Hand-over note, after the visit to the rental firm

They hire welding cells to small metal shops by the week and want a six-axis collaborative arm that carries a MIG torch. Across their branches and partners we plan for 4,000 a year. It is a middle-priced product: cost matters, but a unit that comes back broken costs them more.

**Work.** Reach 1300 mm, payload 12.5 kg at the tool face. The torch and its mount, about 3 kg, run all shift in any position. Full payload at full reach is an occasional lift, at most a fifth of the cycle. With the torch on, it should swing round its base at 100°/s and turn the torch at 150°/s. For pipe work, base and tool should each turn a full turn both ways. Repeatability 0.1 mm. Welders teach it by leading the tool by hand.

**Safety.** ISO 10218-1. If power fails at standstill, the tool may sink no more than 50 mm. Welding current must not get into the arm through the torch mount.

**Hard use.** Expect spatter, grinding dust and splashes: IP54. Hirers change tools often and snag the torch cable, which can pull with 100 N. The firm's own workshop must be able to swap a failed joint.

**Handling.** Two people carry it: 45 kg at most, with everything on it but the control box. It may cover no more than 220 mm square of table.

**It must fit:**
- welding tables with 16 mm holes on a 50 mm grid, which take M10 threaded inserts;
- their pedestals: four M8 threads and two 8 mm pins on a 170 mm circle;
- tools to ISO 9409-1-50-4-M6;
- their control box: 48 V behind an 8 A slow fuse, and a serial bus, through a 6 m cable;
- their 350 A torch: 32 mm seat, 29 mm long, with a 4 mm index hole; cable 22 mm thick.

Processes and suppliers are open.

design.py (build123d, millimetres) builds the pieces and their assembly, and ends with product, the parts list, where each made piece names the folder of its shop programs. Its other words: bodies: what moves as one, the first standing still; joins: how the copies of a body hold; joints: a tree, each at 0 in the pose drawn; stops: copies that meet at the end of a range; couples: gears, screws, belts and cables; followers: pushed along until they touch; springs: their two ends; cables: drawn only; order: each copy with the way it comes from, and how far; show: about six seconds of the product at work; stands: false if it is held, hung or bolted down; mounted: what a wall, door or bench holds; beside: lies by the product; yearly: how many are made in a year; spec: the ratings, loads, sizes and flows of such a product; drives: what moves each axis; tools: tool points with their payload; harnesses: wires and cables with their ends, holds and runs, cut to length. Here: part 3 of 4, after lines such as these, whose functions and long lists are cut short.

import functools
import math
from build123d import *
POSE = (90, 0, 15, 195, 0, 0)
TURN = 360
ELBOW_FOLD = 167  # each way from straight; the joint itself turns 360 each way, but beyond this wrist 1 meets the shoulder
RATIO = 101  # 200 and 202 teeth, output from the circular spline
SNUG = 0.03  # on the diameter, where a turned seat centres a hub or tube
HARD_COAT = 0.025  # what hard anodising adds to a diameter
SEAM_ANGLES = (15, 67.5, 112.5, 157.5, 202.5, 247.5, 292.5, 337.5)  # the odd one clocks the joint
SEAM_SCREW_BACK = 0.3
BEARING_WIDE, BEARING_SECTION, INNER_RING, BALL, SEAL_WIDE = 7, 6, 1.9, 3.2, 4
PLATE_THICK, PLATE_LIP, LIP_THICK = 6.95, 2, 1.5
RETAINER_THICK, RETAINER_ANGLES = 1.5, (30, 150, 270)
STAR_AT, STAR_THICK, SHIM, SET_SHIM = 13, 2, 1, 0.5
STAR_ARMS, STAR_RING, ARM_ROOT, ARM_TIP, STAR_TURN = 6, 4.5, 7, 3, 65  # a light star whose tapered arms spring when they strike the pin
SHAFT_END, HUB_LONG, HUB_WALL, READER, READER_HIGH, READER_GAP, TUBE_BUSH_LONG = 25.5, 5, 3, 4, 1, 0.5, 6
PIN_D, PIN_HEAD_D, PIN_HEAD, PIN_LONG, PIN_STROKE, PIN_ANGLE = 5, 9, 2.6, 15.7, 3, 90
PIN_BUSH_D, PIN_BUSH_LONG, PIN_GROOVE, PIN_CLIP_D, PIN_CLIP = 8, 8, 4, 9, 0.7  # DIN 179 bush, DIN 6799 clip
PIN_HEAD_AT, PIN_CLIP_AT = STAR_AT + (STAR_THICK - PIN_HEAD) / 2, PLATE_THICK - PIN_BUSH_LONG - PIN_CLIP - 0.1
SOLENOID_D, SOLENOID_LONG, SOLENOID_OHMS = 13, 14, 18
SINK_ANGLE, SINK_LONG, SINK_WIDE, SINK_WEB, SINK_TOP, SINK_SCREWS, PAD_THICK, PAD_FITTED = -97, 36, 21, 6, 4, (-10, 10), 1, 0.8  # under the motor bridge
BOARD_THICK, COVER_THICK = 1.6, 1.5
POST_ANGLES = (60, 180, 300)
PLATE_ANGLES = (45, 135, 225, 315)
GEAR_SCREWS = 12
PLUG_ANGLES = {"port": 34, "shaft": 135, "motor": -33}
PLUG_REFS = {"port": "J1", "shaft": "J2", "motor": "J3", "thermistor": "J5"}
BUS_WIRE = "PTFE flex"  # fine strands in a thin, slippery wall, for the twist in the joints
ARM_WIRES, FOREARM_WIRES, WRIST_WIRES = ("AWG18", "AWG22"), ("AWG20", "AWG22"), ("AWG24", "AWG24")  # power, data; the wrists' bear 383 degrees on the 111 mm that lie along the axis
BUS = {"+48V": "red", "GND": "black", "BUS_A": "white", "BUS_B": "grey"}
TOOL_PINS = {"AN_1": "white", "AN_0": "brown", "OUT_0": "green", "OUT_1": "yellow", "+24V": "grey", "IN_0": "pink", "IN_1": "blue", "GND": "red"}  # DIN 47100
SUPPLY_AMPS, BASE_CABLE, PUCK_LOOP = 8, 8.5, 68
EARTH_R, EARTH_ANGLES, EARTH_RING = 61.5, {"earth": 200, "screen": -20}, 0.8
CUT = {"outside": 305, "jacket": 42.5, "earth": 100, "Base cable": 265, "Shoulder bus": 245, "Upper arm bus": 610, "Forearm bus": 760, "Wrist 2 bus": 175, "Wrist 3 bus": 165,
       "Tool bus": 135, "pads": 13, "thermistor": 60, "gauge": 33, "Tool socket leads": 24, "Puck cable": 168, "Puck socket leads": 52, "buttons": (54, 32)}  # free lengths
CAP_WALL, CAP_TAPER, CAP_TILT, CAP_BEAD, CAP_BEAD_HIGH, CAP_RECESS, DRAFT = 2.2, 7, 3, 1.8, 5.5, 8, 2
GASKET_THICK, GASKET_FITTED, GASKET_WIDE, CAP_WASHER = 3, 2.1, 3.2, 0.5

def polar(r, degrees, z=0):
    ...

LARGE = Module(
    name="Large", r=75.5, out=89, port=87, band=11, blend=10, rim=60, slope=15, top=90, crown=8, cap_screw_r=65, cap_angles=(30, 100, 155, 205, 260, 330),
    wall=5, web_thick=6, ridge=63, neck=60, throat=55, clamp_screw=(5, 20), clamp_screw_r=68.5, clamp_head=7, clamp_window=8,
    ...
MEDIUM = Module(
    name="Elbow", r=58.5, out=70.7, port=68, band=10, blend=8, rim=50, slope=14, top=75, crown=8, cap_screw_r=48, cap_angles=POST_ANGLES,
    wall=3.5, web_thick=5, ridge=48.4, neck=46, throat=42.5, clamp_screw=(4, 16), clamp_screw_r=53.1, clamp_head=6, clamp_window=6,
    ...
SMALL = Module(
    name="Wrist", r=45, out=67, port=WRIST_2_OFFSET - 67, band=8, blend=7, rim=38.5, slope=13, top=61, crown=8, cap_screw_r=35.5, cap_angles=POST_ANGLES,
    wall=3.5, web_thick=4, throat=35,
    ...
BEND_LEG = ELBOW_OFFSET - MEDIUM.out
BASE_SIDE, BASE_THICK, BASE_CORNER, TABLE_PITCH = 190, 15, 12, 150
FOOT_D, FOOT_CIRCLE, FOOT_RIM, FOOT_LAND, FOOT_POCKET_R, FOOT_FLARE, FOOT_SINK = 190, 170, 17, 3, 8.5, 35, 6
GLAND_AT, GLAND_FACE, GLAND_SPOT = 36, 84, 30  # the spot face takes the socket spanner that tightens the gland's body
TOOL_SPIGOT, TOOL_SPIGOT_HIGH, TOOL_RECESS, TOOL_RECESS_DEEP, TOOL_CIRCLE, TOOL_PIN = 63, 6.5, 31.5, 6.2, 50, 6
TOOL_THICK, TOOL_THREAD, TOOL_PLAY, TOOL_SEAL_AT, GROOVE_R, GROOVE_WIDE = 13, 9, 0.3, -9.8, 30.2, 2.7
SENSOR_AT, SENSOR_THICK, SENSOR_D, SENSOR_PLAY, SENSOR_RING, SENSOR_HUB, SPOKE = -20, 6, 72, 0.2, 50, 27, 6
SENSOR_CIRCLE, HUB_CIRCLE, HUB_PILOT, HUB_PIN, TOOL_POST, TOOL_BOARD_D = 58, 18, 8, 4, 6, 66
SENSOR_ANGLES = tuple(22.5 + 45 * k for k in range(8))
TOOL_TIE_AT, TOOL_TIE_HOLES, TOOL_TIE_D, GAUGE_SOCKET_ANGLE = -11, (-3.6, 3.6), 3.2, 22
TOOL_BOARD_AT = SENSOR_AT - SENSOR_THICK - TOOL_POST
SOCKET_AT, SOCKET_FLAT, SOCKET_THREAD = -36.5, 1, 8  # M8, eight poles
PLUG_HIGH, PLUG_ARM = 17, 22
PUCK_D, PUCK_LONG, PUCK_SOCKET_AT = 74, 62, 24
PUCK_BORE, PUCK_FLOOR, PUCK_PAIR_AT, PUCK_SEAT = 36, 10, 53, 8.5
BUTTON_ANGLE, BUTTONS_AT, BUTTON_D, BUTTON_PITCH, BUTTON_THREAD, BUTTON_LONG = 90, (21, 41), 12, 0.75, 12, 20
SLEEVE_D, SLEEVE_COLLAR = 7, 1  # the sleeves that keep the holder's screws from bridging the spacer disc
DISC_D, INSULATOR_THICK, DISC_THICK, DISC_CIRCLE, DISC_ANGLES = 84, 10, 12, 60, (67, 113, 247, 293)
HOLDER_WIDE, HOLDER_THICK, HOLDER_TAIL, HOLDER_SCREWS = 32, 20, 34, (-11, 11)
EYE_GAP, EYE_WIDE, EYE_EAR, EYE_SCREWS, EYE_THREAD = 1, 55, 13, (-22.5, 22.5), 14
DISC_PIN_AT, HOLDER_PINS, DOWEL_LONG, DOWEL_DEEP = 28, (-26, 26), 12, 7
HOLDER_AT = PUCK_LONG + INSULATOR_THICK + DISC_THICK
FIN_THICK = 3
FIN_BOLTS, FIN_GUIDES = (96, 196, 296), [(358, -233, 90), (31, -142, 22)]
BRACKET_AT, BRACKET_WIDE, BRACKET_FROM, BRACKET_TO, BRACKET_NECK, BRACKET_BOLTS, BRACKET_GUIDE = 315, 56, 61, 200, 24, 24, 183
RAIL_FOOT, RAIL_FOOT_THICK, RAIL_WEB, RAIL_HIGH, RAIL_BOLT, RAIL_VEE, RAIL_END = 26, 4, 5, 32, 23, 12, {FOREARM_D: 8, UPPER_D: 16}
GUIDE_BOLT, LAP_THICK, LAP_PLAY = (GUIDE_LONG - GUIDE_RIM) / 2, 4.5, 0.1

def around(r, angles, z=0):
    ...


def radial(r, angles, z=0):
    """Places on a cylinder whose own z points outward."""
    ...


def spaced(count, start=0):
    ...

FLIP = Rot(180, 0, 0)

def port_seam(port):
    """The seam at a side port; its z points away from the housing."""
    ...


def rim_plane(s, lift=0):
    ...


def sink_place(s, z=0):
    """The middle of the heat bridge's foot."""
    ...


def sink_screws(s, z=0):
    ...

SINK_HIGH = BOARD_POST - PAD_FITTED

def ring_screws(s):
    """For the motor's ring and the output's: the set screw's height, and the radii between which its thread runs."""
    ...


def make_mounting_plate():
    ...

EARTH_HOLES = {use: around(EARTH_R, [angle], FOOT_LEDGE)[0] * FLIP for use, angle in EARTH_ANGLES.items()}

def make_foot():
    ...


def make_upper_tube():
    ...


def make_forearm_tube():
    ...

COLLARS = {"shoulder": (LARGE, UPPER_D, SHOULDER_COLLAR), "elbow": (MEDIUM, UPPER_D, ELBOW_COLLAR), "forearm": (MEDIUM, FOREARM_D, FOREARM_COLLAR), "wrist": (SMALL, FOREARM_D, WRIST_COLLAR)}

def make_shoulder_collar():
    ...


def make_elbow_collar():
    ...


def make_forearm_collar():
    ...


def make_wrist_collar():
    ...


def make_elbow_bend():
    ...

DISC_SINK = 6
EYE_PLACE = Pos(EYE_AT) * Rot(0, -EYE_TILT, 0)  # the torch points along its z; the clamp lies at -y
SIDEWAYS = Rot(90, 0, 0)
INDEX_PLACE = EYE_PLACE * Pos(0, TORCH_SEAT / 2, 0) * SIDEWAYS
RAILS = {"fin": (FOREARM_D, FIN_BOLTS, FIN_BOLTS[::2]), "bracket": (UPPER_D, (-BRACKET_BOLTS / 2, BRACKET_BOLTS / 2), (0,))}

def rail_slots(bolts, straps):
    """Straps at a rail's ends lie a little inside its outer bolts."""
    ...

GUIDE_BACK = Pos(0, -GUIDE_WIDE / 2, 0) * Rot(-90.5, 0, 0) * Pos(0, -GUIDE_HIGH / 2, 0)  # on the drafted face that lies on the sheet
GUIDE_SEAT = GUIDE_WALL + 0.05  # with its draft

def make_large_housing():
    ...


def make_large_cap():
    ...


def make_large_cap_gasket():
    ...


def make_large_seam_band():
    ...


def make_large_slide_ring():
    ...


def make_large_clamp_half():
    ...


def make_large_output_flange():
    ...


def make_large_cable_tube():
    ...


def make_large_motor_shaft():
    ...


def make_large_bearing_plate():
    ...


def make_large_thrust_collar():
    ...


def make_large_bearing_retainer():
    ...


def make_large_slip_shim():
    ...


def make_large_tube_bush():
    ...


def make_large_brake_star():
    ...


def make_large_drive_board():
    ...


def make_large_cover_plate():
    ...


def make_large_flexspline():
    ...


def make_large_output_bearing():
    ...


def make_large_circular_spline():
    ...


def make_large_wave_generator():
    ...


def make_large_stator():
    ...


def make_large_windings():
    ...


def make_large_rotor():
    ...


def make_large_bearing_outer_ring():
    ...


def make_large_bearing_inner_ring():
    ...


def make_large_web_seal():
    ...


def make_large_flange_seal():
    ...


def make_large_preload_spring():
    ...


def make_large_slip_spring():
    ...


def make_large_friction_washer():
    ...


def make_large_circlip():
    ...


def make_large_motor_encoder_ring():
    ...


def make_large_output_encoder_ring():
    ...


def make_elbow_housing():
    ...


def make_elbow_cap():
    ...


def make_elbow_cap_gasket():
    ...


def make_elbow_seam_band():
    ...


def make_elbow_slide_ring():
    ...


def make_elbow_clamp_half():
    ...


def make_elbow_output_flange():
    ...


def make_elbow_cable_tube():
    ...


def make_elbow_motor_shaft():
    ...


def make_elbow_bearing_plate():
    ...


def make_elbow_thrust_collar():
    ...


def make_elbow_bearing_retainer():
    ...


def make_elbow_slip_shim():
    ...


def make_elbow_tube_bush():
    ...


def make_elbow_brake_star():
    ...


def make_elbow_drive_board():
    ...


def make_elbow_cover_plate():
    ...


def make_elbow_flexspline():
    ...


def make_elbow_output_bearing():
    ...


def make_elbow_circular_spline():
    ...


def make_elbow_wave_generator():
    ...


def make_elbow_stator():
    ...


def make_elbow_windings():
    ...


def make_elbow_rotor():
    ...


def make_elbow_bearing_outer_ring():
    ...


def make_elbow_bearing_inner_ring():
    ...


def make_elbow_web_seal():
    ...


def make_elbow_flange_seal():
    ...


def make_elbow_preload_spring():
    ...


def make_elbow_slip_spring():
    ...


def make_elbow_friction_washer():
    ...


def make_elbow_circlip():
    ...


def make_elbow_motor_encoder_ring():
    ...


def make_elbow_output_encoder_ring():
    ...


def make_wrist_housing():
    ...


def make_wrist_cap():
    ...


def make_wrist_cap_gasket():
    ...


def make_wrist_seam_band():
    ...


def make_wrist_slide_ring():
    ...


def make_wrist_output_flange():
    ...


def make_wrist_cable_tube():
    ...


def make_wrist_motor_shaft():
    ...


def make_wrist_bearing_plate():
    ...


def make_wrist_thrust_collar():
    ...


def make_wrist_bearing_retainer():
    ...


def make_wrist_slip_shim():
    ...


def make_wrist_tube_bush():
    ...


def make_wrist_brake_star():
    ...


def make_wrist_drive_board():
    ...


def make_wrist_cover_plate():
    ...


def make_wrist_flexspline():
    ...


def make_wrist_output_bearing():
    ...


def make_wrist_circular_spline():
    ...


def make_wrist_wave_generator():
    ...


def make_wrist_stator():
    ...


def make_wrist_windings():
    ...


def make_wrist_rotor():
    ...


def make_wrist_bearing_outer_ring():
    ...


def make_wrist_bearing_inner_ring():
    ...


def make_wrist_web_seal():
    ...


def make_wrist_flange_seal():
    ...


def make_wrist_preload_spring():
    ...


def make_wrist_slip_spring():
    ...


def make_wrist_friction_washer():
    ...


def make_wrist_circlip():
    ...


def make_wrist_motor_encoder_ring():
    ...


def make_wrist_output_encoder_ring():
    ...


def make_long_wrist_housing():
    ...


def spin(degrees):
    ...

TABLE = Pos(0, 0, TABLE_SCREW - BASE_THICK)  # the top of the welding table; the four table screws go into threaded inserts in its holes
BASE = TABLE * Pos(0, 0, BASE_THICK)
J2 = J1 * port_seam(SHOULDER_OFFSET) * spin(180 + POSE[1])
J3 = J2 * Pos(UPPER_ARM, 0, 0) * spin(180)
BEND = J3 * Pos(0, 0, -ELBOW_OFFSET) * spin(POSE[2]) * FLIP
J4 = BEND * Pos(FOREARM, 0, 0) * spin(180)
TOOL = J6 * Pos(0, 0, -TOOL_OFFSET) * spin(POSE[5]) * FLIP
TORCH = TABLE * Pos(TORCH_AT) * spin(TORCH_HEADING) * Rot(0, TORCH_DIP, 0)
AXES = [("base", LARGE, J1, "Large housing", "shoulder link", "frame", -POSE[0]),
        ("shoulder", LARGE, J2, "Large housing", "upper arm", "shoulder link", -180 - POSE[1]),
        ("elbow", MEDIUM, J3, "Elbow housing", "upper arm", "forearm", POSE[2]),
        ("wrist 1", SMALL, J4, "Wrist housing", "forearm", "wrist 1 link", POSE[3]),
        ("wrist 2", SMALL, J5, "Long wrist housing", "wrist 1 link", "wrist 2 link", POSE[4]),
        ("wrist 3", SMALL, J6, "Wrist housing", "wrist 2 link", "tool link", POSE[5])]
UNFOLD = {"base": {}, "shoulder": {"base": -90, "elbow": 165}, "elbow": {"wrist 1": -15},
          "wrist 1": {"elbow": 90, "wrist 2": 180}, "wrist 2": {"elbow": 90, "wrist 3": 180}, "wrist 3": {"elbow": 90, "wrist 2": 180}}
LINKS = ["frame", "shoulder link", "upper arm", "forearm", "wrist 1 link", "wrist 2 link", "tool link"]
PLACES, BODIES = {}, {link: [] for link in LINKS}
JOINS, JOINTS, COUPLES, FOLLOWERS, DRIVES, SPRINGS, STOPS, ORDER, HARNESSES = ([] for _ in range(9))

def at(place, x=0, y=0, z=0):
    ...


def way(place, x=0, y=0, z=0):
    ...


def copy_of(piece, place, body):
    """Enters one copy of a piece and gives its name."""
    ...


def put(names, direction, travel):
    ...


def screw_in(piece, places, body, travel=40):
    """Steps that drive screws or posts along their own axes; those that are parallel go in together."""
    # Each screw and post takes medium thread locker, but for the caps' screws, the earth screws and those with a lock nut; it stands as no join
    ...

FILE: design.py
def build_joint(index, name, s, frame, shell, link, output, turned):
    """One joint module, built aside as a group. Gives the copies that the rest of the arm meets."""
    up, down, shaft_body, pin_body, far = way(frame, z=1), way(frame, z=-1), f"{name} rotor", f"{name} pin", 2.2 * s.r
    out, rear, pin = frame * spin(turned), frame * Pos(0, 0, s.sleeve), frame * Pos(polar(s.pin_r, PIN_ANGLE))
    spring_at, head_at = s.sleeve + PLATE_THICK, s.sleeve + PIN_HEAD_AT

    def part(piece, z=0, body=link, place=frame):
        return copy_of(f"{s.name} {piece}", place * Pos(0, 0, z), body)

    def ring(place, r, angles, z, turn=Pos()):
        return [place * p * turn for p in around(r, angles, z)]

    case = copy_of(shell, frame, link)
    seal = part("web seal", place=frame * Pos(0, 0, s.seal_at + SEAL_WIDE) * FLIP)
    front, back = ([part("bearing outer ring", z), part("bearing inner ring", z, shaft_body)] for z in (s.front, s.sleeve))
    stack, coils, magnets, shaft = part("stator", s.stack_at), part("windings", s.stack_at), part("rotor", s.stack_at, shaft_body), part("motor shaft", 0, shaft_body)
    plate, tube_guide = part("bearing plate", s.sleeve), part("tube bush", s.sleeve + SHAFT_END - TUBE_BUSH_LONG, shaft_body)
    gear = [part("flexspline"), part("output bearing"), part("circular spline", 0, output, out), part("wave generator", 0, shaft_body)]
    flange, tube, nose_seal = part("output flange", 0, output, out), part("cable tube", s.tube_at, output, out), part("flange seal", s.spline_at - SEAL_WIDE, output, out)
    spring, catch = copy_of("Brake spring", pin * Pos(0, 0, spring_at), link), copy_of("Brake pin", pin * Pos(0, 0, head_at), pin_body)
    guide, keeper = copy_of("Pin bush", pin * Pos(0, 0, spring_at - PIN_BUSH_LONG), link), copy_of("Pin clip", pin * Pos(0, 0, s.sleeve + PIN_CLIP_AT) * spin(PIN_ANGLE + 180), pin_body)
    star = part("brake star", STAR_AT, f"{name} star", rear * spin(STAR_TURN))
    under, over = ([part(piece, z, shaft_body, rear) for piece, z in layers] for layers in (
        (("thrust collar", BEARING_WIDE), ("friction washer", STAR_AT - SHIM)),
        (("friction washer", STAR_AT + STAR_THICK), ("slip spring", STAR_AT + STAR_THICK + SHIM), ("slip shim", s.clip_at - s.sleeve - SET_SHIM))))
    clip = part("circlip", s.clip_at, shaft_body)
    encoder_steps = []
    for piece, body, place, (z, *_), tip, long in zip(("motor", "output"), (shaft_body, output), (rear, rear * spin(s.ring_screw)), ring_screws(s), (s.flats / 2, (s.tube - SNUG - HARD_COAT) / 2), (8, 3)):
        encoder_steps += [put(part(f"{piece} encoder ring", 0, body, place), up, far), *screw_in(f"Set screw M3x{long}", [place * radial(tip + long, [0], z)[0]], body, 14)]
    board = part("drive board", s.board)
    readers = [copy_of("Encoder reader", frame * Pos(x, 0, s.board), link) for x in s.readers]
    solenoid, plunger = copy_of("Brake solenoid", pin * Pos(0, 0, s.board), link), copy_of("Brake plunger", pin * Pos(0, 0, s.board), f"{name} plunger")
    cover, bush = part("cover plate", s.cover), copy_of("Wrist wire bush" if s is SMALL else "Wire bush", frame * Pos(0, 0, s.cover), link)
    slide = part("slide ring", -s.out + s.band / 2, output, out)
    posts = ring(frame, s.post_r, POST_ANGLES, s.cover + COVER_THICK)
    sink_steps = []
    if s.sink:
        sink, pad = (copy_of(piece, rear * sink_place(s, PLATE_THICK) * Pos(x, 0, z), link) for piece, x, z in (("Heat bridge", 0, 0), ("Thermal pad", (SINK_WEB - SINK_WIDE) / 2, SINK_HIGH)))
        sink_steps = [put(sink, up, 20), *screw_in("Cap screw M3x12", [rear * p * FLIP for p in sink_screws(s)], link), put(pad, up, 10)]
        JOINS.append([pad, sink, "glue"])

    ORDER.extend([
        {"group": f"{name} end plate", "steps": [
            {"put": [plate]}, put(guide, up, 20), put(back, up, 20), put(part("bearing retainer", BEARING_WIDE, place=rear), up, 20),
            *screw_in("Button screw M3x6", ring(rear, s.retainer_r, RETAINER_ANGLES, BEARING_WIDE + RETAINER_THICK), link),
            put(spring, up, 20), put(catch, up, 30), put(keeper, way(frame, *polar(1, PIN_ANGLE)), 20)]},
        {"group": f"{name} rotor", "steps": [{"put": [shaft]}, put(tube_guide, up, 20), put(magnets, up, far), put(front, down, far), put(f"@{name} end plate", up, far),
            *[put(c, up, far) for c in (*under, star, *over, clip)], *sink_steps]},  # the heat bridge reaches over the star, so it comes after it
        {"group": f"{name} output", "steps": [{"put": [flange]}, put(nose_seal, up, 20), put(tube, up, 20)]},
        {"group": f"{name} board", "steps": [{"put": [board]}, put(readers, down, 10), put([solenoid, plunger], down, 10)]},
        {"group": name, "steps": [
            {"put": [case]}, put(seal, down, far), put([stack, coils], up, far), put(part("preload spring", s.spring_at), up, far), put(f"@{name} rotor", up, 3 * s.r),
            *screw_in("Cap screw M3x12", ring(rear, s.plate_screw_r, PLATE_ANGLES, PLATE_THICK), link, far),
            put(gear, down, far),
            *screw_in(f"Cap screw M{s.screw}x{s.gear_screw}", ring(frame, s.gear_circle / 2, spaced(GEAR_SCREWS), s.race, FLIP), link, far),
            put(f"@{name} output", down, 3 * s.r),
            *screw_in(f"Cap screw M{s.screw}x{s.flange_screw}", ring(out, s.spline_circle / 2, spaced(GEAR_SCREWS), s.spline_at - s.flange, FLIP), output),
            put(slide, down, 20), *encoder_steps,
            *screw_in("Board post", ring(rear, s.post_r, POST_ANGLES, PLATE_THICK), link, far), put(f"@{name} board", up, far),
            *screw_in("Cover post", ring(frame, s.post_r, POST_ANGLES, s.board + BOARD_THICK), link, far), put(cover, up, far),
            *screw_in("Button screw M3x6" if s.long_posts else "Cap post", posts, link, far),
            *(screw_in("Long post", ring(rear, s.cap_screw_r, s.cap_angles, PLATE_THICK), link, far) if s.long_posts else [])]}])
    # The cable tube's adhesive cures in the closed joint, while a foil sleeve centres the tube in its bush; the sleeve is then drawn out. The order shows no cure
    # A gauge on the bearing plate sets both encoder rings 0.5 under their readers, and a sleeve over the output ring centres the board; the order shows neither
    JOINS.extend([[seal, case, "press"], [front[1], shaft, "press"], [back[1], shaft, "press"], [stack, case, "glue"], [magnets, shaft, "glue"], [tube_guide, shaft, "press"],
                  [gear[3], shaft, "press"], [nose_seal, flange, "press"], [tube, flange, "glue"], [clip, shaft, "snap"], [guide, plate, "press"], [keeper, catch, "snap"],
                  [bush, cover, "snap"], *[[c, board, "solder"] for c in (*readers, solenoid)]])

    brake, first = f"{name} brake", {**{f"{axis} brake": -PIN_STROKE for axis in (name, *UNFOLD[name])}, **UNFOLD[name]}
    reach = [180 - ELBOW_FOLD - POSE[2], 180 + ELBOW_FOLD - POSE[2]] if s is MEDIUM else [-TURN, TURN]
    JOINTS.extend([{"name": name, "type": "hinge", "on": LINKS[index], "moves": LINKS[index + 1], "at": at(frame, z=s.race + s.race_wide / 2), "axis": up, "range": reach, "after": first},
                   {"name": f"{name} motor", "type": "hinge", "on": link, "moves": shaft_body, "at": at(frame, z=s.stack_at), "axis": up},
                   {"name": f"{name} brake slip", "type": "hinge", "on": shaft_body, "moves": f"{name} star", "at": at(rear, z=STAR_AT), "axis": up,
                    "holds_by": [over[0], star], "after": {brake: -PIN_STROKE}},
                   {"name": brake, "type": "slide", "on": link, "moves": f"{name} plunger", "at": at(pin, z=s.board - SOLENOID_LONG), "axis": up, "range": [-PIN_STROKE, 0]},
                   {"name": pin_body, "type": "slide", "on": link, "moves": pin_body, "at": at(pin, z=spring_at - PIN_BUSH_LONG / 2), "axis": up, "range": [-PIN_STROKE, 0]}])
    FOLLOWERS.append({"joint": pin_body, "between": [catch, plunger], "toward": 1})
    COUPLES.append({"follows": f"{name} motor", "drive": name, "ratio": RATIO if link == LINKS[index] else -RATIO, "between": [gear[3], gear[2]], "unit": True})
    DRIVES.append({"joint": name, "by": [stack, magnets], "rated": s.rated, "peak": s.peak, "speed": s.speed, "brake": True})
    SPRINGS.append({"copy": spring, "from": [link, at(pin, z=spring_at)], "to": [pin_body, at(pin, z=head_at)]})
    STOPS.extend({"joint": brake, "at": end, "between": [plunger, solenoid]} for end in (-PIN_STROKE, 0))
    return dict(name=name, s=s, frame=frame, link=link, output=output, seam=out * Pos(0, 0, -s.out), case=case, board=board, coils=coils, cover=cover, bush=bush, flange=flange)


def close_seam(s, seam, body, sides):
    """Clamp or screws at a seam, and the band over them; the toothed or spigot side lies at +z."""
    if s.clamped:
        ends = [seam * spin(90), seam * spin(270)]  # the two screws, 12.9, are tightened to 5.5 N m (M5) or 2.7 N m (M4)
        halves = [copy_of(f"{s.name} clamp half", p * spin(90), body) for p in ends]
        steps = [put(half, way(p, x=-1), s.r) for half, p in zip(halves, ends)]
        steps += screw_in("Cap screw M%dx%d" % s.clamp_screw, [p * spin(90) * Pos(s.clamp_screw_r, s.clamp_head, 0) * Rot(-90, 0, 0) for p in ends], body)
        JOINS.extend([half, side, "clamp"] for half in halves for side in sides)
    else:  # the eight screws, 10.9, are tightened crosswise in two rounds to 1.4 N m
        steps = screw_in("Seam screw", [seam * p for p in radial(s.seat_r - 0.15, SEAM_ANGLES, -SEAM_SCREW_BACK)], body, 12)
    # The band is parked on the link before the seam is closed, then stretched over into its seat
    ORDER.extend([*steps, {"put": [copy_of(f"{s.name} seam band", seam, body)], "in_place": "threaded"}])


def close_cap(unit):
    """The slit grommet goes round the wires. The cap seats on its posts, with the gasket squeezed by 30%; its screws take 0.25 N m."""
    s, frame, link = unit["s"], unit["frame"], unit["link"]
    gasket, lid = copy_of(f"{s.name} cap gasket", frame * rim_plane(s).location, link), copy_of(f"{s.name} cap", frame, link)
    up, seats = way(frame, z=1), [frame * p for p in around(s.cap_screw_r, s.cap_angles, s.cap_seat + CAP_WALL)]
    ORDER.extend([put(unit["bush"], up, 10), put(gasket, up, 45), put(lid, up, 45), put([copy_of("Cap washer", p, link) for p in seats], up, 30),
                  *screw_in("Button screw M3x8", [p * Pos(0, 0, CAP_WASHER) for p in seats], link, 30)])


def build_tube(name, start, end, pieces, body):
    """A tube bonded to its two collars, as a group; a fixture clocks the collars while the epoxy cures."""
    first, last = copy_of(pieces[0], start, body), copy_of(pieces[2], end, body)
    tube = copy_of(pieces[1], start * Pos(0, 0, COLLARS[pieces[0].split()[0].lower()][2]), body)
    JOINS.extend([[first, tube, "glue"], [last, tube, "glue"]])
    ORDER.extend([{"group": name, "steps": [{"put": [tube]}, put(first, way(start, z=-1), 50), put(last, way(end, z=-1), 50)]}, put(f"@{name}", way(start, z=1), 30)])
    return first, tube, last


# ---- The arm, from the table up
base, shoulder, elbow, wrist_1, wrist_2, wrist_3 = UNITS = [build_joint(k, *axis) for k, axis in enumerate(AXES)]
ABOVE = [0, 0, 1]
PLATE, FOOT = copy_of("Mounting plate", TABLE, "frame"), copy_of("Foot", BASE, "frame")
FOOT_PINS = [copy_of("Foot pin", BASE * p, "frame") for p in around(FOOT_CIRCLE / 2, (0, 180), -13)]
GLAND_PLACE = BASE * radial(GLAND_FACE, [90], GLAND_AT)[0]
EARTH_PLACES = {use: BASE * place for use, place in EARTH_HOLES.items()}
GLAND = copy_of("Cable gland", GLAND_PLACE, "frame")
EARTH_SCREWS = {use: copy_of("Cap screw M4x8", place * Pos(0, 0, EARTH_RING), "frame") for use, place in EARTH_PLACES.items()}
ORDER.append({"group": "foot", "steps": [{"put": [FOOT]}, put(GLAND, way(GLAND_PLACE, z=1), 20), put(EARTH_SCREWS.values(), [0, 0, -1], 90)]})
JOINS.extend([pin, PLATE, "press"] for pin in FOOT_PINS)  # all dowels are m6 in H7, tapped in with retaining compound, and drawn at the nominal size
ORDER.extend([{"put": [PLATE]}, *screw_in("Table screw", [BASE * p for p in GridLocations(TABLE_PITCH, TABLE_PITCH, 2, 2)], "frame"), put(FOOT_PINS, ABOVE, 30), put("@foot", ABOVE, 30),
              *screw_in("Cap screw M8x25", [BASE * p for p in around(FOOT_CIRCLE / 2, spaced(4, 45), FOOT_RIM - FOOT_SINK)], "frame", 110),
              put("@base", ABOVE, 30)])
close_seam(LARGE, base["seam"], "frame", [base["flange"], FOOT])
ORDER.append(put("@shoulder", way(J2, z=1), 30))
close_seam(LARGE, shoulder["seam"], "shoulder link", [shoulder["flange"], base["case"]])
close_cap(base)

UPPER_SEAMS = J2 * port_seam(LARGE.port), J3 * port_seam(MEDIUM.port)
UPPER = build_tube("upper tube", *UPPER_SEAMS, ("Shoulder collar", "Upper tube", "Elbow collar"), "upper arm")
close_seam(LARGE, UPPER_SEAMS[0], "upper arm", [UPPER[0], shoulder["case"]])
ORDER.append(put("@elbow", way(J2, x=1), 30))
close_seam(MEDIUM, UPPER_SEAMS[1], "upper arm", [UPPER[2], elbow["case"]])
close_cap(shoulder)
KNEE = copy_of("Elbow bend", BEND, "forearm")
ORDER.append(put(KNEE, way(BEND, z=1), 30))
close_seam(MEDIUM, elbow["seam"], "forearm", [elbow["flange"], KNEE])

FORE_SEAMS = BEND * port_seam(BEND_LEG), J4 * port_seam(SMALL.port)
FORE = build_tube("forearm tube", *FORE_SEAMS, ("Forearm collar", "Forearm tube", "Wrist collar"), "forearm")
close_seam(MEDIUM, FORE_SEAMS[0], "forearm", [FORE[0], KNEE])
ORDER.append(put("@wrist 1", way(BEND, x=1), 20))
close_seam(SMALL, FORE_SEAMS[1], "forearm", [])
close_cap(elbow)
for before, unit in ((wrist_1, wrist_2), (wrist_2, wrist_3)):
    ORDER.append(put("@" + unit["name"], way(before["frame"], z=-1), 20))
    close_seam(SMALL, before["seam"], before["output"], [])
    close_cap(before)


# ---- Tool flange
def on_tool(piece, place=Pos()):
    return copy_of(piece, TOOL * place, "tool link")


def tool_screws(piece, places, travel=40):
    return screw_in(piece, [TOOL * p for p in places], "tool link", travel)


FRONT, BEHIND = way(TOOL, z=1), way(TOOL, z=-1)
ELEMENT_PLACE, TOOL_BOARD_PLACE = Pos(0, 0, SENSOR_AT) * FLIP, Pos(0, 0, TOOL_BOARD_AT) * FLIP
GAUGE_R = (SENSOR_RING + SENSOR_HUB) / 4
SOCKETS = [radial(SMALL.r - SOCKET_FLAT, [0], SOCKET_AT)[0], radial(PUCK_D / 2 - SOCKET_FLAT, [180], PUCK_SOCKET_AT)[0] * spin(180)]

BUTTONS = [radial(PUCK_D / 2 - SOCKET_FLAT, [BUTTON_ANGLE], z)[0] for z in BUTTONS_AT]
SENSOR, ELEMENT, TOOL_PLATE = on_tool("Sensor housing"), on_tool("Sensing element", ELEMENT_PLACE), on_tool("Tool plate")
GAUGES = [on_tool("Strain gauge", ELEMENT_PLACE * p) for p in around(GAUGE_R, spaced(4), SENSOR_THICK)]
TOOL_BOARD = on_tool("Tool board", TOOL_BOARD_PLACE)
HUB_PINS = [on_tool("Hub pin", p) for p in around(HUB_CIRCLE / 2, (0, 180), SENSOR_AT - SENSOR_THICK)]
JOINS.extend([*[[pin, TOOL_PLATE, "press"] for pin in HUB_PINS], *[[g, ELEMENT, "glue"] for g in GAUGES]])
ORDER.extend([
    {"group": "tool plate", "steps": [{"put": [TOOL_PLATE]}, *tool_screws("Tool insert", around(TOOL_CIRCLE / 2, PLATE_ANGLES), 20), put(on_tool("Tool seal", Pos(0, 0, TOOL_SEAL_AT)), BEHIND, 20), put(HUB_PINS, BEHIND, 20)]},
    {"group": "tool flange", "steps": [
        {"put": [SENSOR]}, put(ELEMENT, BEHIND, 50), put(GAUGES, BEHIND, 50),
        *tool_screws("Cap screw M4x12", [ELEMENT_PLACE * p for p in around(SENSOR_CIRCLE / 2, SENSOR_ANGLES, SENSOR_THICK)], 50), put("@tool plate", FRONT, 30),
        *tool_screws("Cap screw M5x12", [ELEMENT_PLACE * p for p in around(HUB_CIRCLE / 2, PLATE_ANGLES, SENSOR_THICK)], 50),
        *tool_screws("Tool post", [ELEMENT_PLACE * p for p in around(SENSOR_CIRCLE / 2, PLATE_ANGLES, SENSOR_THICK)]), put(TOOL_BOARD, BEHIND, 40),
        *tool_screws("Button screw M3x6", [TOOL_BOARD_PLACE * p for p in around(SENSOR_CIRCLE / 2, PLATE_ANGLES, BOARD_THICK)]), *tool_screws("Tool socket", SOCKETS[:1])]},
    put("@tool flange", FRONT, 20)])
close_seam(SMALL, wrist_3["seam"], "tool link", [])
close_cap(wrist_3)

# ---- Puck and torch holder
DISC_PLACE, HOLDER_PLACE = Pos(0, 0, PUCK_LONG + INSULATOR_THICK), Pos(0, 0, HOLDER_AT)
CLAMP_PLACE = HOLDER_PLACE * EYE_PLACE * Pos(0, EYE_GAP, 0)  # empty, the clamp lies on the holder; on the torch it stands off by its gap and squeezes
PUCK, DISC, HOLDER, ASIDE = on_tool("Puck"), on_tool("Holder disc", DISC_PLACE), on_tool("Torch holder", HOLDER_PLACE), way(TOOL, y=-1)
PUCK_PINS = [on_tool("Tool pin", p) for p in (Pos(TOOL_CIRCLE / 2, 0, DOWEL_DEEP - DOWEL_LONG), Pos(DISC_PIN_AT, 0, PUCK_LONG - DOWEL_DEEP))]
DISC_PINS = [on_tool("Tool pin", DISC_PLACE * p) for p in (Pos(0, DISC_PIN_AT, DOWEL_DEEP - DOWEL_LONG), *[Pos(x, 0, DISC_THICK - DOWEL_DEEP) for x in HOLDER_PINS])]
INDEX_PIN = on_tool("Hub pin", HOLDER_PLACE * INDEX_PLACE * Pos(0, 0, -DOWEL_DEEP))
HEAD_CAPS = [on_tool("Head cap", p) for p in around(DISC_CIRCLE / 2, DISC_ANGLES, HOLDER_AT)]
JOINS.extend([pin, seat, "press"] for pins, seat in ((PUCK_PINS, PUCK), (DISC_PINS, DISC), ([INDEX_PIN], HOLDER), (HEAD_CAPS, DISC)) for pin in pins)
ORDER.extend([
    {"group": "puck", "steps": [{"put": [PUCK]}, put(PUCK_PINS[0], BEHIND, 20), put(PUCK_PINS[1], FRONT, 20), *tool_screws("Puck button", BUTTONS), *tool_screws("Tool socket", SOCKETS[1:])]},
    {"group": "holder", "steps": [
        {"put": [DISC]}, put(DISC_PINS[0], BEHIND, 20), put(DISC_PINS[1:], FRONT, 20), put(HOLDER, FRONT, 20), put(INDEX_PIN, ASIDE, 30),
        *tool_screws("Cap screw M6x16", [DISC_PLACE * Pos(x, 0, DISC_SINK) * FLIP for x in HOLDER_SCREWS]),
        put(on_tool("Torch clamp", CLAMP_PLACE), ASIDE, 20), *tool_screws("Cap screw M5x25", [CLAMP_PLACE * Pos(x, -EYE_EAR, 0) * SIDEWAYS for x in EYE_SCREWS])]},
    put("@puck", FRONT, 20), *tool_screws("Cap screw M6x16", around(TOOL_CIRCLE / 2, spaced(4, 45), PUCK_SEAT), 80),
    put(on_tool("Spacer disc", Pos(0, 0, PUCK_LONG)), FRONT, 20), put("@holder", FRONT, 20),
    put([on_tool("Insulating sleeve", p) for p in around(DISC_CIRCLE / 2, DISC_ANGLES, HOLDER_AT - DISC_SINK)], FRONT, 20),
    *tool_screws("Cap screw M5x25", around(DISC_CIRCLE / 2, DISC_ANGLES, HOLDER_AT - DISC_SINK + SLEEVE_COLLAR)), put(HEAD_CAPS, FRONT, 20), *tool_screws("Tool plug", SOCKETS, 8)])


# ---- Cable guides
def dress(frame, body, tube, rail_name, sheet, strap_name, guides):
    """A rail strapped to a tube, a sheet bolted to the rail, and the cable's eyes on the sheet."""
    d, bolts, straps = RAILS[rail_name]
    face, front = frame * Pos(0, 0, RAIL_WEB / 2 + FIN_THICK), way(frame, z=1)
    carrier = copy_of(f"{rail_name.capitalize()} rail", frame, body)
    loops = [copy_of(strap_name, frame * Pos(x, 0, 0), body) for x in rail_slots(bolts, straps)]
    JOINS.extend([loop, other, "clamp"] for loop in loops for other in (tube, carrier))
    heads, eyes = [face * Pos(x, -d / 2 - RAIL_BOLT, 0) for x in bolts], [face * Pos(x, y, 0) * spin(angle) for x, y, angle in guides]
    ovals = [p * GUIDE_BACK.inverse() for p in eyes]
    laps = [p * Pos(x, 0, 0) for p in ovals for x in (-GUIDE_BOLT, GUIDE_BOLT)]
    ORDER.extend([
        {"group": rail_name, "steps": [
            {"put": [carrier]}, put(copy_of(sheet, frame * Pos(0, 0, RAIL_WEB / 2), body), front, 20), put([copy_of("Washer", p, body) for p in heads], front, 20),
            put([copy_of("Cable guide", p, body) for p in ovals], front, 20),
            *screw_in("Button screw M6x20", [p * Pos(0, 0, 1.6) for p in heads], body), *screw_in("Button screw M6x16", [p * Pos(0, 0, GUIDE_SEAT) for p in eyes], body, 80),
            *screw_in("Lock nut", [p * Pos(0, 0, -FIN_THICK - RAIL_WEB) * FLIP for p in heads] + [p * Pos(0, 0, -FIN_THICK) * FLIP for p in eyes], body, 20),
            *[put(copy_of("Cable guide", p * spin(180), body), way(p, y=1), 20) for p in ovals],
            *screw_in("Button screw M4x16", [p * Pos(0, 0, 2 * LAP_THICK) for p in laps], body), *screw_in("Guide nut", [p * FLIP for p in laps], body, 20)]},
        put(f"@{rail_name}", way(frame, y=-1), 30), {"put": loops, "in_place": "opened"}])


BRACKET = J2 * Pos(BRACKET_AT, 0, 0) * FLIP
dress(BEND, "forearm", FORE[1], "fin", "Cable fin", "Forearm strap", FIN_GUIDES)
dress(BRACKET, "upper arm", UPPER[1], "bracket", "Cable bracket", "Upper strap", [(0, -BRACKET_GUIDE, 90)])
ORDER.append(put([copy_of("Torch handle", TORCH, "frame"), copy_of("Torch neck", TORCH, "frame")], ABOVE, 50))


# ---- Wiring but for the puck cable
def plug(unit, use, **more):
    return {"board": unit["board"], "ref": PLUG_REFS[use], **more}


def gauge_nets(k):
    """Two bridges on each spoke: bending along the axis and round it."""
    return ["EXCITE", *[f"GAUGE_{side}{2 * k + n}" for n in range(2) for side in "PN"], "GND"]


def over_plug(s):
    """The height at which wires arch over the plugs, under the cap."""
    return min(s.top - 6, s.board + 34)


def port_end(unit, key):
    """The plug by the side port, its tie on the cover plate, and the way down the notches of board and bearing plate."""
    s, frame = unit["s"], unit["frame"]
    tie = {"tie": unit["cover"], "at": at(frame, s.guard + COVER_THICK + 2.7, 1.5, s.cover - 4), "along": way(frame, z=1), "after": unit["cover"]}
    arch = at(frame, *polar(s.plug_r + 1, PLUG_ANGLES["port"] / 2, over_plug(s) - 1))
    return plug(unit, "port", keyed=SAME_PINS), {f"tie {key}": tie}, [key, s.arch_long, arch, f"tie {key}"], [at(frame, s.notch + 6, 3, s.sleeve + STAR_AT + 4)]


def shaft_end(unit, key, **more):
    """The plug across the board, the grommet that grips its wires on the axis, and the way through the cable tube, in which they twist."""
    s, frame = unit["s"], unit["frame"]
    grip = {"by": unit["bush"], "at": at(frame, z=s.cover + COVER_THICK / 2), "along": way(frame, z=1), "after": unit["bush"]}
    arch = at(frame, *polar(s.plug_r / 2, PLUG_ANGLES["shaft"], over_plug(s)))
    return plug(unit, "shaft", keyed=SAME_PINS, **more), {f"bush {key}": grip}, [key, s.bush_long, arch, f"bush {key}"], [at(frame, z=s.stack_at), at(frame, z=s.flange_end + 6)]


def bus(first, second, sizes, amps):
    return [[net, f"{first}.{pin}", f"{second}.{pin}", f"{sizes[pin > 2]} {BUS_WIRE} {colour}", amps if pin < 3 else 0.05] for pin, (net, colour) in enumerate(BUS.items(), 1)]


def backward(run):
    return [run[-1], *run[1:-1], run[0]]


def link_harness(name, first, between, second, sizes, amps, after, **lay):
    """48 V and the serial bus from one board to the next. Through a joint the wires lie loose side by side, so that neither way of turning winds a lay tight."""
    # The two data wires are twisted with each other wherever they lie outside a cable tube; they are laid as single wires
    (a, a_holds, a_start, a_way), (b, b_holds, b_start, b_way) = first, second
    HARNESSES.append({"name": name, "after": after, "ends": {"a": a, "b": b}, "holds": {**a_holds, **b_holds},
                      "runs": [{"via": [*a_start, CUT[name], *a_way, *between, *b_way[::-1], *backward(b_start)], **lay}], "wires": bus("a", "b", sizes, amps)})
    if sizes != ARM_WIRES:  # the thinner wires leave their board behind its fuse
        HARNESSES[-1]["wires"][0][0] = "+48V_WRISTS>+48V"


LEAD_ARCH, LEAD_SWEEP = [(1, 0.6, -2)], [(-3, 0.35, -10), (-15, 0.7, -3), (-9, 1, 4)]  # the thick leads sweep over the cover plate and meet their wide plug from its side
SAME_PINS = "either socket will do: both carry the same nets"
for unit in UNITS:
    s, frame = unit["s"], unit["frame"]
    leads = [{"on": unit["coils"], "by": "lead", "at": at(frame, s.stator / 2 - 2, y, s.stack_at + s.stack + s.winding / 2), "out": way(frame, x=1), "row": way(frame, y=1), "pitch": pitch} for y, pitch in ((0, 2.7), (-5.4, 0.9))]
    arch = [polar(s.plug_r + out, PLUG_ANGLES["motor"] * part, over_plug(s) + up) for out, part, up in (LEAD_SWEEP if s is LARGE else LEAD_ARCH)]
    points = [at(frame, *p) for p in ((s.notch + 4, -2, s.sleeve + PLATE_THICK), (s.notch + 5, -6, s.board + 10), *arch)]
    HARNESSES.extend([
        {"name": f"{unit['name'].capitalize()} motor leads", "after": unit["cover"], "ends": {"motor": leads[0], "drive": plug(unit, "motor", by=s.motor_plug, fitted_in_place=True)},
         "runs": [["motor", s.lead_long, *points, "drive"]],
         "wires": [[f"PH_{phase}", f"motor.{pin}", f"drive.{pin}", f"{s.phase_wire} PTFE {colour}", s.phase_amps] for pin, (phase, colour) in enumerate(zip("UVW", ("blue", "green", "yellow")), 1)]},
        {"name": f"{unit['name'].capitalize()} thermistor leads", "after": f"@{unit['name']} board", "ends": {"motor": leads[1], "drive": plug(unit, "thermistor")},
         "runs": [{"via": ["motor", CUT["thermistor"], at(frame, s.notch + 3, -6, s.sleeve + STAR_AT), at(frame, s.notch + 2, -5.5, s.board + 6), "drive"], "cover": "twisted"}],
         "wires": [[net, f"motor.{pin}", f"drive.{pin}", "AWG28 PTFE white", 0.001] for pin, net in enumerate(("T_MOTOR", "GND"), 1)]}])

POWER_CORE, DATA_CORE = "1 mm2", "0.34 mm2"
BASE_CORES = [*zip(BUS, BUS.values(), (POWER_CORE, POWER_CORE, DATA_CORE, DATA_CORE)), ("PE", "green-yellow", POWER_CORE), ("SCREEN", "black", "0.5 mm2")]
BASE_PLUG, BASE_GRIP, BASE_ARCH, BASE_WAY = shaft_end(base, "drive", after="@base", fitted_in_place=True)
HARNESSES.append({  # it is 6 m long and ends in a plug at the control box; only its first stretch is laid
    "name": "Base cable", "after": GLAND,
    "ends": {"box": {"by": "open", "at": at(TABLE, 0, 380, BASE_CABLE / 2 + 0.2), "out": [0, -1, 0]}, "strip": {"by": "strip", "at": at(GLAND_PLACE, z=-34), "along": way(GLAND_PLACE, z=-1)},
             **{use: {"on": EARTH_SCREWS[use], "by": "ring M4", "at": at(place), "out": way(place, x=-1), "row": way(place, z=1), "after": EARTH_SCREWS[use]} for use, place in EARTH_PLACES.items()},
             "drive": BASE_PLUG},
    "holds": {"gland": {"by": GLAND, "at": at(GLAND_PLACE, z=8.5), "along": way(GLAND_PLACE, z=-1)}, **BASE_GRIP},
    "runs": [["box", CUT["outside"], "gland", CUT["jacket"], "strip"], ["strip", CUT["Base cable"], *BASE_WAY[::-1], *backward(BASE_ARCH)], *[["strip", CUT["earth"], use] for use in EARTH_PLACES]],
    # The braid round all cores ends in the gland; the drain wire of the data pair's own foil has a screw of its own in the foot.
    "cables": [{"kind": "3x1 screened hybrid cable with a foil-screened twisted data pair, 120 ohm", "d": BASE_CABLE, "from": "box", "to": "strip",
                "cores": [[net, str(pin), str(pin), f"{colour} {size}", SUPPLY_AMPS if pin < 3 else 0.05] for pin, (net, colour, size) in enumerate(BASE_CORES, 1)]}],
    "wires": [*bus("strip", "drive", (POWER_CORE, DATA_CORE), SUPPLY_AMPS),
              *[[net, f"strip.{pin}", f"{use}.1", f"{size} {BUS_WIRE} {colour}"] for pin, (use, (net, colour, size)) in enumerate(zip(EARTH_PLACES, BASE_CORES[4:]), 5)]]})
link_harness("Shoulder bus", port_end(base, "a"), [], shaft_end(shoulder, "b"), ARM_WIRES, 7, "@shoulder")
link_harness("Upper arm bus", port_end(shoulder, "a"), [at(seam) for seam in UPPER_SEAMS], port_end(elbow, "b"), ARM_WIRES, 5, "@elbow", cover="twisted")
link_harness("Forearm bus", shaft_end(elbow, "a"), [at(BEND, 14, 0, -14), *[at(seam) for seam in FORE_SEAMS]], port_end(wrist_1, "b"), FOREARM_WIRES, 4, "@wrist 1")
link_harness("Wrist 2 bus", shaft_end(wrist_1, "a"), [], port_end(wrist_2, "b"), WRIST_WIRES, 3, "@wrist 2")
link_harness("Wrist 3 bus", shaft_end(wrist_2, "a"), [], port_end(wrist_3, "b"), WRIST_WIRES, 2, "@wrist 3")
TOOL_TIE = {"tie": TOOL_BOARD, "at": at(TOOL * TOOL_BOARD_PLACE, TOOL_TIE_AT, 0, BOARD_THICK + 2.3), "along": way(TOOL, x=1), "after": TOOL_BOARD}
link_harness("Tool bus", shaft_end(wrist_3, "a"), [], ({"board": TOOL_BOARD, "ref": "J1", "out": way(TOOL, x=1), "after": TOOL_BOARD}, {"tie b": TOOL_TIE}, ["b", CUT["pads"], "tie b"], []), WRIST_WIRES, 0.7, "@tool flange")
for k, gauge in enumerate(GAUGES):
    spoke = TOOL * ELEMENT_PLACE * spin(90 * k) * Pos(0, 0, SENSOR_THICK)
    rim = [at(spoke, *polar((TOOL_BOARD_D + SENSOR_D) / 4, angle, z)) for angle, z in ((GAUGE_SOCKET_ANGLE / 3, 2), (GAUGE_SOCKET_ANGLE * 0.8, TOOL_POST + BOARD_THICK + 3))]
    HARNESSES.append({
        "name": f"Gauge {k + 1} leads", "after": TOOL_BOARD,
        "ends": {"gauge": {"on": gauge, "by": "lead", "at": at(spoke, GAUGE_R + 4, 0, 0.6), "out": way(spoke, x=1), "row": way(spoke, y=1), "pitch": 0.7},
                 "board": {"board": TOOL_BOARD, "ref": f"J{k + 3}", "keyed": "each reaches its own socket only"}},
        "runs": [["gauge", CUT["gauge"], *rim, "board"]],
        "wires": [[net, f"gauge.{pin}", f"board.{pin}", f"AWG32 PTFE {colour}", 0.01] for pin, (net, colour) in enumerate(zip(gauge_nets(k), ("red", "green", "white", "blue", "yellow", "black")), 1)]})


def socket_leads(k):
    return {"on": f"Tool socket-{k + 1}", "by": "lead", "at": at(TOOL * SOCKETS[k], z=-7), "out": way(TOOL * SOCKETS[k], z=-1), "row": way(TOOL, y=1), "pitch": 0.9}


def angled_plug(k):
    return {"on": f"Tool socket-{k + 1}", "drawn": f"Tool plug-{k + 1}", "by": "M8 8", "at": at(TOOL * SOCKETS[k], 0, PLUG_ARM, PLUG_HIGH), "out": way(TOOL * SOCKETS[k], y=1)}


def inline_half(k, side, mate):
    """Half of a button's plug pair, in the mouth of the puck's bore."""
    return {"by": "PicoBlade 2", "mates": mate, "fitted_in_place": True, "keyed": "by the colour of the signal wire", "body": "tool link",
            "at": at(TOOL, 0, 8 * k - 4, PUCK_PAIR_AT), "out": way(TOOL, x=side), "row": way(TOOL, y=1)}


TOOL_CORES = [(pin, net, colour, 0.6 if net in ("+24V", "GND") else 0.05) for pin, (net, colour) in enumerate(TOOL_PINS.items(), 1)]
HARNESSES.extend([
    {"name": "Tool socket leads", "after": "Tool socket-1", "ends": {"board": {"board": TOOL_BOARD, "ref": "J2", "fitted_in_place": True}, "socket": socket_leads(0)},
     "runs": [["board", CUT["Tool socket leads"], "socket"]], "wires": [[net, f"board.{pin}", f"socket.{pin}", f"AWG28 PTFE {colour}", amps] for pin, net, colour, amps in TOOL_CORES]},
    {"name": "Puck cable", "ends": {"arm": angled_plug(0), "puck": angled_plug(1)}, "runs": [["arm", CUT["Puck cable"], at(TOOL, 4, PUCK_LOOP, -6), "puck"]],
     "cables": [{"kind": "8x0.25 blue cable", "d": 6.3, "from": "arm", "to": "puck", "cores": [[net, str(pin), str(pin), colour, amps] for pin, net, colour, amps in TOOL_CORES]}]},
    {"name": "Puck socket leads", "after": "Tool socket-2", "ends": {"socket": socket_leads(1), **{f"b{k}": inline_half(k, -1, f"Button {k + 1} leads.plug") for k in range(2)}},
     "runs": [["socket", CUT["Puck socket leads"], at(TOOL, 2 - PUCK_BORE / 2, 0, PUCK_SOCKET_AT), f"b{k}"] for k in range(2)],
     "wires": [[net, f"socket.{pin}", f"b{k}.{contact}", f"AWG28 PTFE {TOOL_PINS[net]}", 0.01] for k in range(2) for net, pin, contact in (("+24V", 5, 1), (f"IN_{k}", 6 + k, 2))]}])
for k, place in enumerate(BUTTONS):
    HARNESSES.append({
        "name": f"Button {k + 1} leads", "after": "Tool socket-2",
        "ends": {"plug": inline_half(k, 1, f"Puck socket leads.b{k}"),
                 "button": {"on": f"Puck button-{k + 1}", "by": "lead", "at": at(TOOL * place, z=-BUTTON_LONG), "out": way(TOOL * place, z=-1), "row": way(TOOL, z=1), "pitch": 4}},
        "runs": [["plug", CUT["buttons"][k], "button"]],
        "wires": [[net, f"plug.{pin}", f"button.{pin}", f"AWG28 PTFE {TOOL_PINS[net]}", 0.01] for pin, net in enumerate(("+24V", f"IN_{k}"), 1)]})


if __name__ == "__main__":
    assembly = Compound(children=[
        *[place * piece for piece in [make_mounting_plate()] for place in PLACES["Mounting plate"]],  # Mounting plate
        *[place * piece for piece in [make_foot()] for place in PLACES["Foot"]],  # Foot
        *[place * piece for piece in [make_large_housing()] for place in PLACES["Large housing"]],  # Large housing
        *[place * piece for piece in [make_large_cap()] for place in PLACES["Large cap"]],  # Large cap
        *[place * piece for piece in [make_large_cap_gasket()] for place in PLACES["Large cap gasket"]],  # Large cap gasket
        *[place * piece for piece in [make_large_seam_band()] for place in PLACES["Large seam band"]],  # Large seam band
        *[place * piece for piece in [make_large_slide_ring()] for place in PLACES["Large slide ring"]],  # Large slide ring
        *[place * piece for piece in [make_large_clamp_half()] for place in PLACES["Large clamp half"]],  # Large clamp half
        *[place * piece for piece in [make_large_output_flange()] for place in PLACES["Large output flange"]],  # Large output flange
        *[place * piece for piece in [make_large_cable_tube()] for place in PLACES["Large cable tube"]],  # Large cable tube
        *[place * piece for piece in [make_large_motor_shaft()] for place in PLACES["Large motor shaft"]],  # Large motor shaft
        *[place * piece for piece in [make_large_bearing_plate()] for place in PLACES["Large bearing plate"]],  # Large bearing plate
        *[place * piece for piece in [make_large_thrust_collar()] for place in PLACES["Large thrust collar"]],  # Large thrust collar
        *[place * piece for piece in [make_large_bearing_retainer()] for place in PLACES["Large bearing retainer"]],  # Large bearing retainer
        *[place * piece for piece in [make_large_slip_shim()] for place in PLACES["Large slip shim"]],  # Large slip shim
        *[place * piece for piece in [make_large_tube_bush()] for place in PLACES["Large tube bush"]],  # Large tube bush
        *[place * piece for piece in [make_large_brake_star()] for place in PLACES["Large brake star"]],  # Large brake star
        *[place * piece for piece in [make_large_drive_board()] for place in PLACES["Large drive board"]],  # Large drive board
        *[place * piece for piece in [make_large_cover_plate()] for place in PLACES["Large cover plate"]],  # Large cover plate
        *[place * piece for piece in [make_large_flexspline()] for place in PLACES["Large flexspline"]],  # Large flexspline
        *[place * piece for piece in [make_large_output_bearing()] for place in PLACES["Large output bearing"]],  # Large output bearing
        *[place * piece for piece in [make_large_circular_spline()] for place in PLACES["Large circular spline"]],  # Large circular spline
        *[place * piece for piece in [make_large_wave_generator()] for place in PLACES["Large wave generator"]],  # Large wave generator
        *[place * piece for piece in [make_large_stator()] for place in PLACES["Large stator"]],  # Large stator
        *[place * piece for piece in [make_large_windings()] for place in PLACES["Large windings"]],  # Large windings
        *[place * piece for piece in [make_large_rotor()] for place in PLACES["Large rotor"]],  # Large rotor
        *[place * piece for piece in [make_large_bearing_outer_ring()] for place in PLACES["Large bearing outer ring"]],  # Large bearing outer ring
        *[place * piece for piece in [make_large_bearing_inner_ring()] for place in PLACES["Large bearing inner ring"]],  # Large bearing inner ring
        *[place * piece for piece in [make_large_web_seal()] for place in PLACES["Large web seal"]],  # Large web seal
        *[place * piece for piece in [make_large_flange_seal()] for place in PLACES["Large flange seal"]],  # Large flange seal
        *[place * piece for piece in [make_large_preload_spring()] for place in PLACES["Large preload spring"]],  # Large preload spring
        *[place * piece for piece in [make_large_slip_spring()] for place in PLACES["Large slip spring"]],  # Large slip spring
        *[place * piece for piece in [make_large_friction_washer()] for place in PLACES["Large friction washer"]],  # Large friction washer
        *[place * piece for piece in [make_large_circlip()] for place in PLACES["Large circlip"]],  # Large circlip
        *[place * piece for piece in [make_large_motor_encoder_ring()] for place in PLACES["Large motor encoder ring"]],  # Large motor encoder ring
        *[place * piece for piece in [make_large_output_encoder_ring()] for place in PLACES["Large output encoder ring"]],  # Large output encoder ring
        *[place * piece for piece in [make_elbow_housing()] for place in PLACES["Elbow housing"]],  # Elbow housing
        *[place * piece for piece in [make_elbow_cap()] for place in PLACES["Elbow cap"]],  # Elbow cap
        *[place * piece for piece in [make_elbow_cap_gasket()] for place in PLACES["Elbow cap gasket"]],  # Elbow cap gasket
        *[place * piece for piece in [make_elbow_seam_band()] for place in PLACES["Elbow seam band"]],  # Elbow seam band
        *[place * piece for piece in [make_elbow_slide_ring()] for place in PLACES["Elbow slide ring"]],  # Elbow slide ring
        *[place * piece for piece in [make_elbow_clamp_half()] for place in PLACES["Elbow clamp half"]],  # Elbow clamp half
        *[place * piece for piece in [make_elbow_output_flange()] for place in PLACES["Elbow output flange"]],  # Elbow output flange
        *[place * piece for piece in [make_elbow_cable_tube()] for place in PLACES["Elbow cable tube"]],  # Elbow cable tube
        *[place * piece for piece in [make_elbow_motor_shaft()] for place in PLACES["Elbow motor shaft"]],  # Elbow motor shaft
        *[place * piece for piece in [make_elbow_bearing_plate()] for place in PLACES["Elbow bearing plate"]],  # Elbow bearing plate
        *[place * piece for piece in [make_elbow_thrust_collar()] for place in PLACES["Elbow thrust collar"]],  # Elbow thrust collar
        *[place * piece for piece in [make_elbow_bearing_retainer()] for place in PLACES["Elbow bearing retainer"]],  # Elbow bearing retainer
        *[place * piece for piece in [make_elbow_slip_shim()] for place in PLACES["Elbow slip shim"]],  # Elbow slip shim
        *[place * piece for piece in [make_elbow_tube_bush()] for place in PLACES["Elbow tube bush"]],  # Elbow tube bush
        *[place * piece for piece in [make_elbow_brake_star()] for place in PLACES["Elbow brake star"]],  # Elbow brake star
        *[place * piece for piece in [make_elbow_drive_board()] for place in PLACES["Elbow drive board"]],  # Elbow drive board
        *[place * piece for piece in [make_elbow_cover_plate()] for place in PLACES["Elbow cover plate"]],  # Elbow cover plate
        *[place * piece for piece in [make_elbow_flexspline()] for place in PLACES["Elbow flexspline"]],  # Elbow flexspline
        *[place * piece for piece in [make_elbow_output_bearing()] for place in PLACES["Elbow output bearing"]],  # Elbow output bearing
        *[place * piece for piece in [make_elbow_circular_spline()] for place in PLACES["Elbow circular spline"]],  # Elbow circular spline
        *[place * piece for piece in [make_elbow_wave_generator()] for place in PLACES["Elbow wave generator"]],  # Elbow wave generator
        *[place * piece for piece in [make_elbow_stator()] for place in PLACES["Elbow stator"]],  # Elbow stator
        *[place * piece for piece in [make_elbow_windings()] for place in PLACES["Elbow windings"]],  # Elbow windings
        *[place * piece for piece in [make_elbow_rotor()] for place in PLACES["Elbow rotor"]],  # Elbow rotor
        *[place * piece for piece in [make_elbow_bearing_outer_ring()] for place in PLACES["Elbow bearing outer ring"]],  # Elbow bearing outer ring
        *[place * piece for piece in [make_elbow_bearing_inner_ring()] for place in PLACES["Elbow bearing inner ring"]],  # Elbow bearing inner ring
        *[place * piece for piece in [make_elbow_web_seal()] for place in PLACES["Elbow web seal"]],  # Elbow web seal
        *[place * piece for piece in [make_elbow_flange_seal()] for place in PLACES["Elbow flange seal"]],  # Elbow flange seal
        *[place * piece for piece in [make_elbow_preload_spring()] for place in PLACES["Elbow preload spring"]],  # Elbow preload spring
        *[place * piece for piece in [make_elbow_slip_spring()] for place in PLACES["Elbow slip spring"]],  # Elbow slip spring
        *[place * piece for piece in [make_elbow_friction_washer()] for place in PLACES["Elbow friction washer"]],  # Elbow friction washer
        *[place * piece for piece in [make_elbow_circlip()] for place in PLACES["Elbow circlip"]],  # Elbow circlip
        *[place * piece for piece in [make_elbow_motor_encoder_ring()] for place in PLACES["Elbow motor encoder ring"]],  # Elbow motor encoder ring
        *[place * piece for piece in [make_elbow_output_encoder_ring()] for place in PLACES["Elbow output encoder ring"]],  # Elbow output encoder ring
        *[place * piece for piece in [make_wrist_housing()] for place in PLACES["Wrist housing"]],  # Wrist housing
        *[place * piece for piece in [make_wrist_cap()] for place in PLACES["Wrist cap"]],  # Wrist cap
        *[place * piece for piece in [make_wrist_cap_gasket()] for place in PLACES["Wrist cap gasket"]],  # Wrist cap gasket
        *[place * piece for piece in [make_wrist_seam_band()] for place in PLACES["Wrist seam band"]],  # Wrist seam band
        *[place * piece for piece in [make_wrist_slide_ring()] for place in PLACES["Wrist slide ring"]],  # Wrist slide ring
        *[place * piece for piece in [make_wrist_output_flange()] for place in PLACES["Wrist output flange"]],  # Wrist output flange
        *[place * piece for piece in [make_wrist_cable_tube()] for place in PLACES["Wrist cable tube"]],  # Wrist cable tube
        *[place * piece for piece in [make_wrist_motor_shaft()] for place in PLACES["Wrist motor shaft"]],  # Wrist motor shaft
        *[place * piece for piece in [make_wrist_bearing_plate()] for place in PLACES["Wrist bearing plate"]],  # Wrist bearing plate
        *[place * piece for piece in [make_wrist_thrust_collar()] for place in PLACES["Wrist thrust collar"]],  # Wrist thrust collar
        *[place * piece for piece in [make_wrist_bearing_retainer()] for place in PLACES["Wrist bearing retainer"]],  # Wrist bearing retainer
        *[place * piece for piece in [make_wrist_slip_shim()] for place in PLACES["Wrist slip shim"]],  # Wrist slip shim
        *[place * piece for piece in [make_wrist_tube_bush()] for place in PLACES["Wrist tube bush"]],  # Wrist tube bush
        *[place * piece for piece in [make_wrist_brake_star()] for place in PLACES["Wrist brake star"]],  # Wrist brake star
        *[place * piece for piece in [make_wrist_drive_board()] for place in PLACES["Wrist drive board"]],  # Wrist drive board
        *[place * piece for piece in [make_wrist_cover_plate()] for place in PLACES["Wrist cover plate"]],  # Wrist cover plate
        *[place * piece for piece in [make_wrist_flexspline()] for place in PLACES["Wrist flexspline"]],  # Wrist flexspline
        *[place * piece for piece in [make_wrist_output_bearing()] for place in PLACES["Wrist output bearing"]],  # Wrist output bearing
        *[place * piece for piece in [make_wrist_circular_spline()] for place in PLACES["Wrist circular spline"]],  # Wrist circular spline
        *[place * piece for piece in [make_wrist_wave_generator()] for place in PLACES["Wrist wave generator"]],  # Wrist wave generator
        *[place * piece for piece in [make_wrist_stator()] for place in PLACES["Wrist stator"]],  # Wrist stator
        *[place * piece for piece in [make_wrist_windings()] for place in PLACES["Wrist windings"]],  # Wrist windings
        *[place * piece for piece in [make_wrist_rotor()] for place in PLACES["Wrist rotor"]],  # Wrist rotor
        *[place * piece for piece in [make_wrist_bearing_outer_ring()] for place in PLACES["Wrist bearing outer ring"]],  # Wrist bearing outer ring
        *[place * piece for piece in [make_wrist_bearing_inner_ring()] for place in PLACES["Wrist bearing inner ring"]],  # Wrist bearing inner ring
        *[place * piece for piece in [make_wrist_web_seal()] for place in PLACES["Wrist web seal"]],  # Wrist web seal
        *[place * piece for piece in [make_wrist_flange_seal()] for place in PLACES["Wrist flange seal"]],  # Wrist flange seal
        *[place * piece for piece in [make_wrist_preload_spring()] for place in PLACES["Wrist preload spring"]],  # Wrist preload spring
        *[place * piece for piece in [make_wrist_slip_spring()] for place in PLACES["Wrist slip spring"]],  # Wrist slip spring
        *[place * piece for piece in [make_wrist_friction_washer()] for place in PLACES["Wrist friction washer"]],  # Wrist friction washer
        *[place * piece for piece in [make_wrist_circlip()] for place in PLACES["Wrist circlip"]],  # Wrist circlip
        *[place * piece for piece in [make_wrist_motor_encoder_ring()] for place in PLACES["Wrist motor encoder ring"]],  # Wrist motor encoder ring
        *[place * piece for piece in [make_wrist_output_encoder_ring()] for place in PLACES["Wrist output encoder ring"]],  # Wrist output encoder ring

        *[place * piece for piece in [make_long_wrist_housing()] for place in PLACES["Long wrist housing"]],  # Long wrist housing
        *[place * piece for piece in [make_elbow_bend()] for place in PLACES["Elbow bend"]],  # Elbow bend
        *[place * piece for piece in [make_upper_tube()] for place in PLACES["Upper tube"]],  # Upper tube
        *[place * piece for piece in [make_forearm_tube()] for place in PLACES["Forearm tube"]],  # Forearm tube
        *[place * piece for piece in [make_shoulder_collar()] for place in PLACES["Shoulder collar"]],  # Shoulder collar
        *[place * piece for piece in [make_elbow_collar()] for place in PLACES["Elbow collar"]],  # Elbow collar
        *[place * piece for piece in [make_forearm_collar()] for place in PLACES["Forearm collar"]],  # Forearm collar
        *[place * piece for piece in [make_wrist_collar()] for place in PLACES["Wrist collar"]],  # Wrist collar
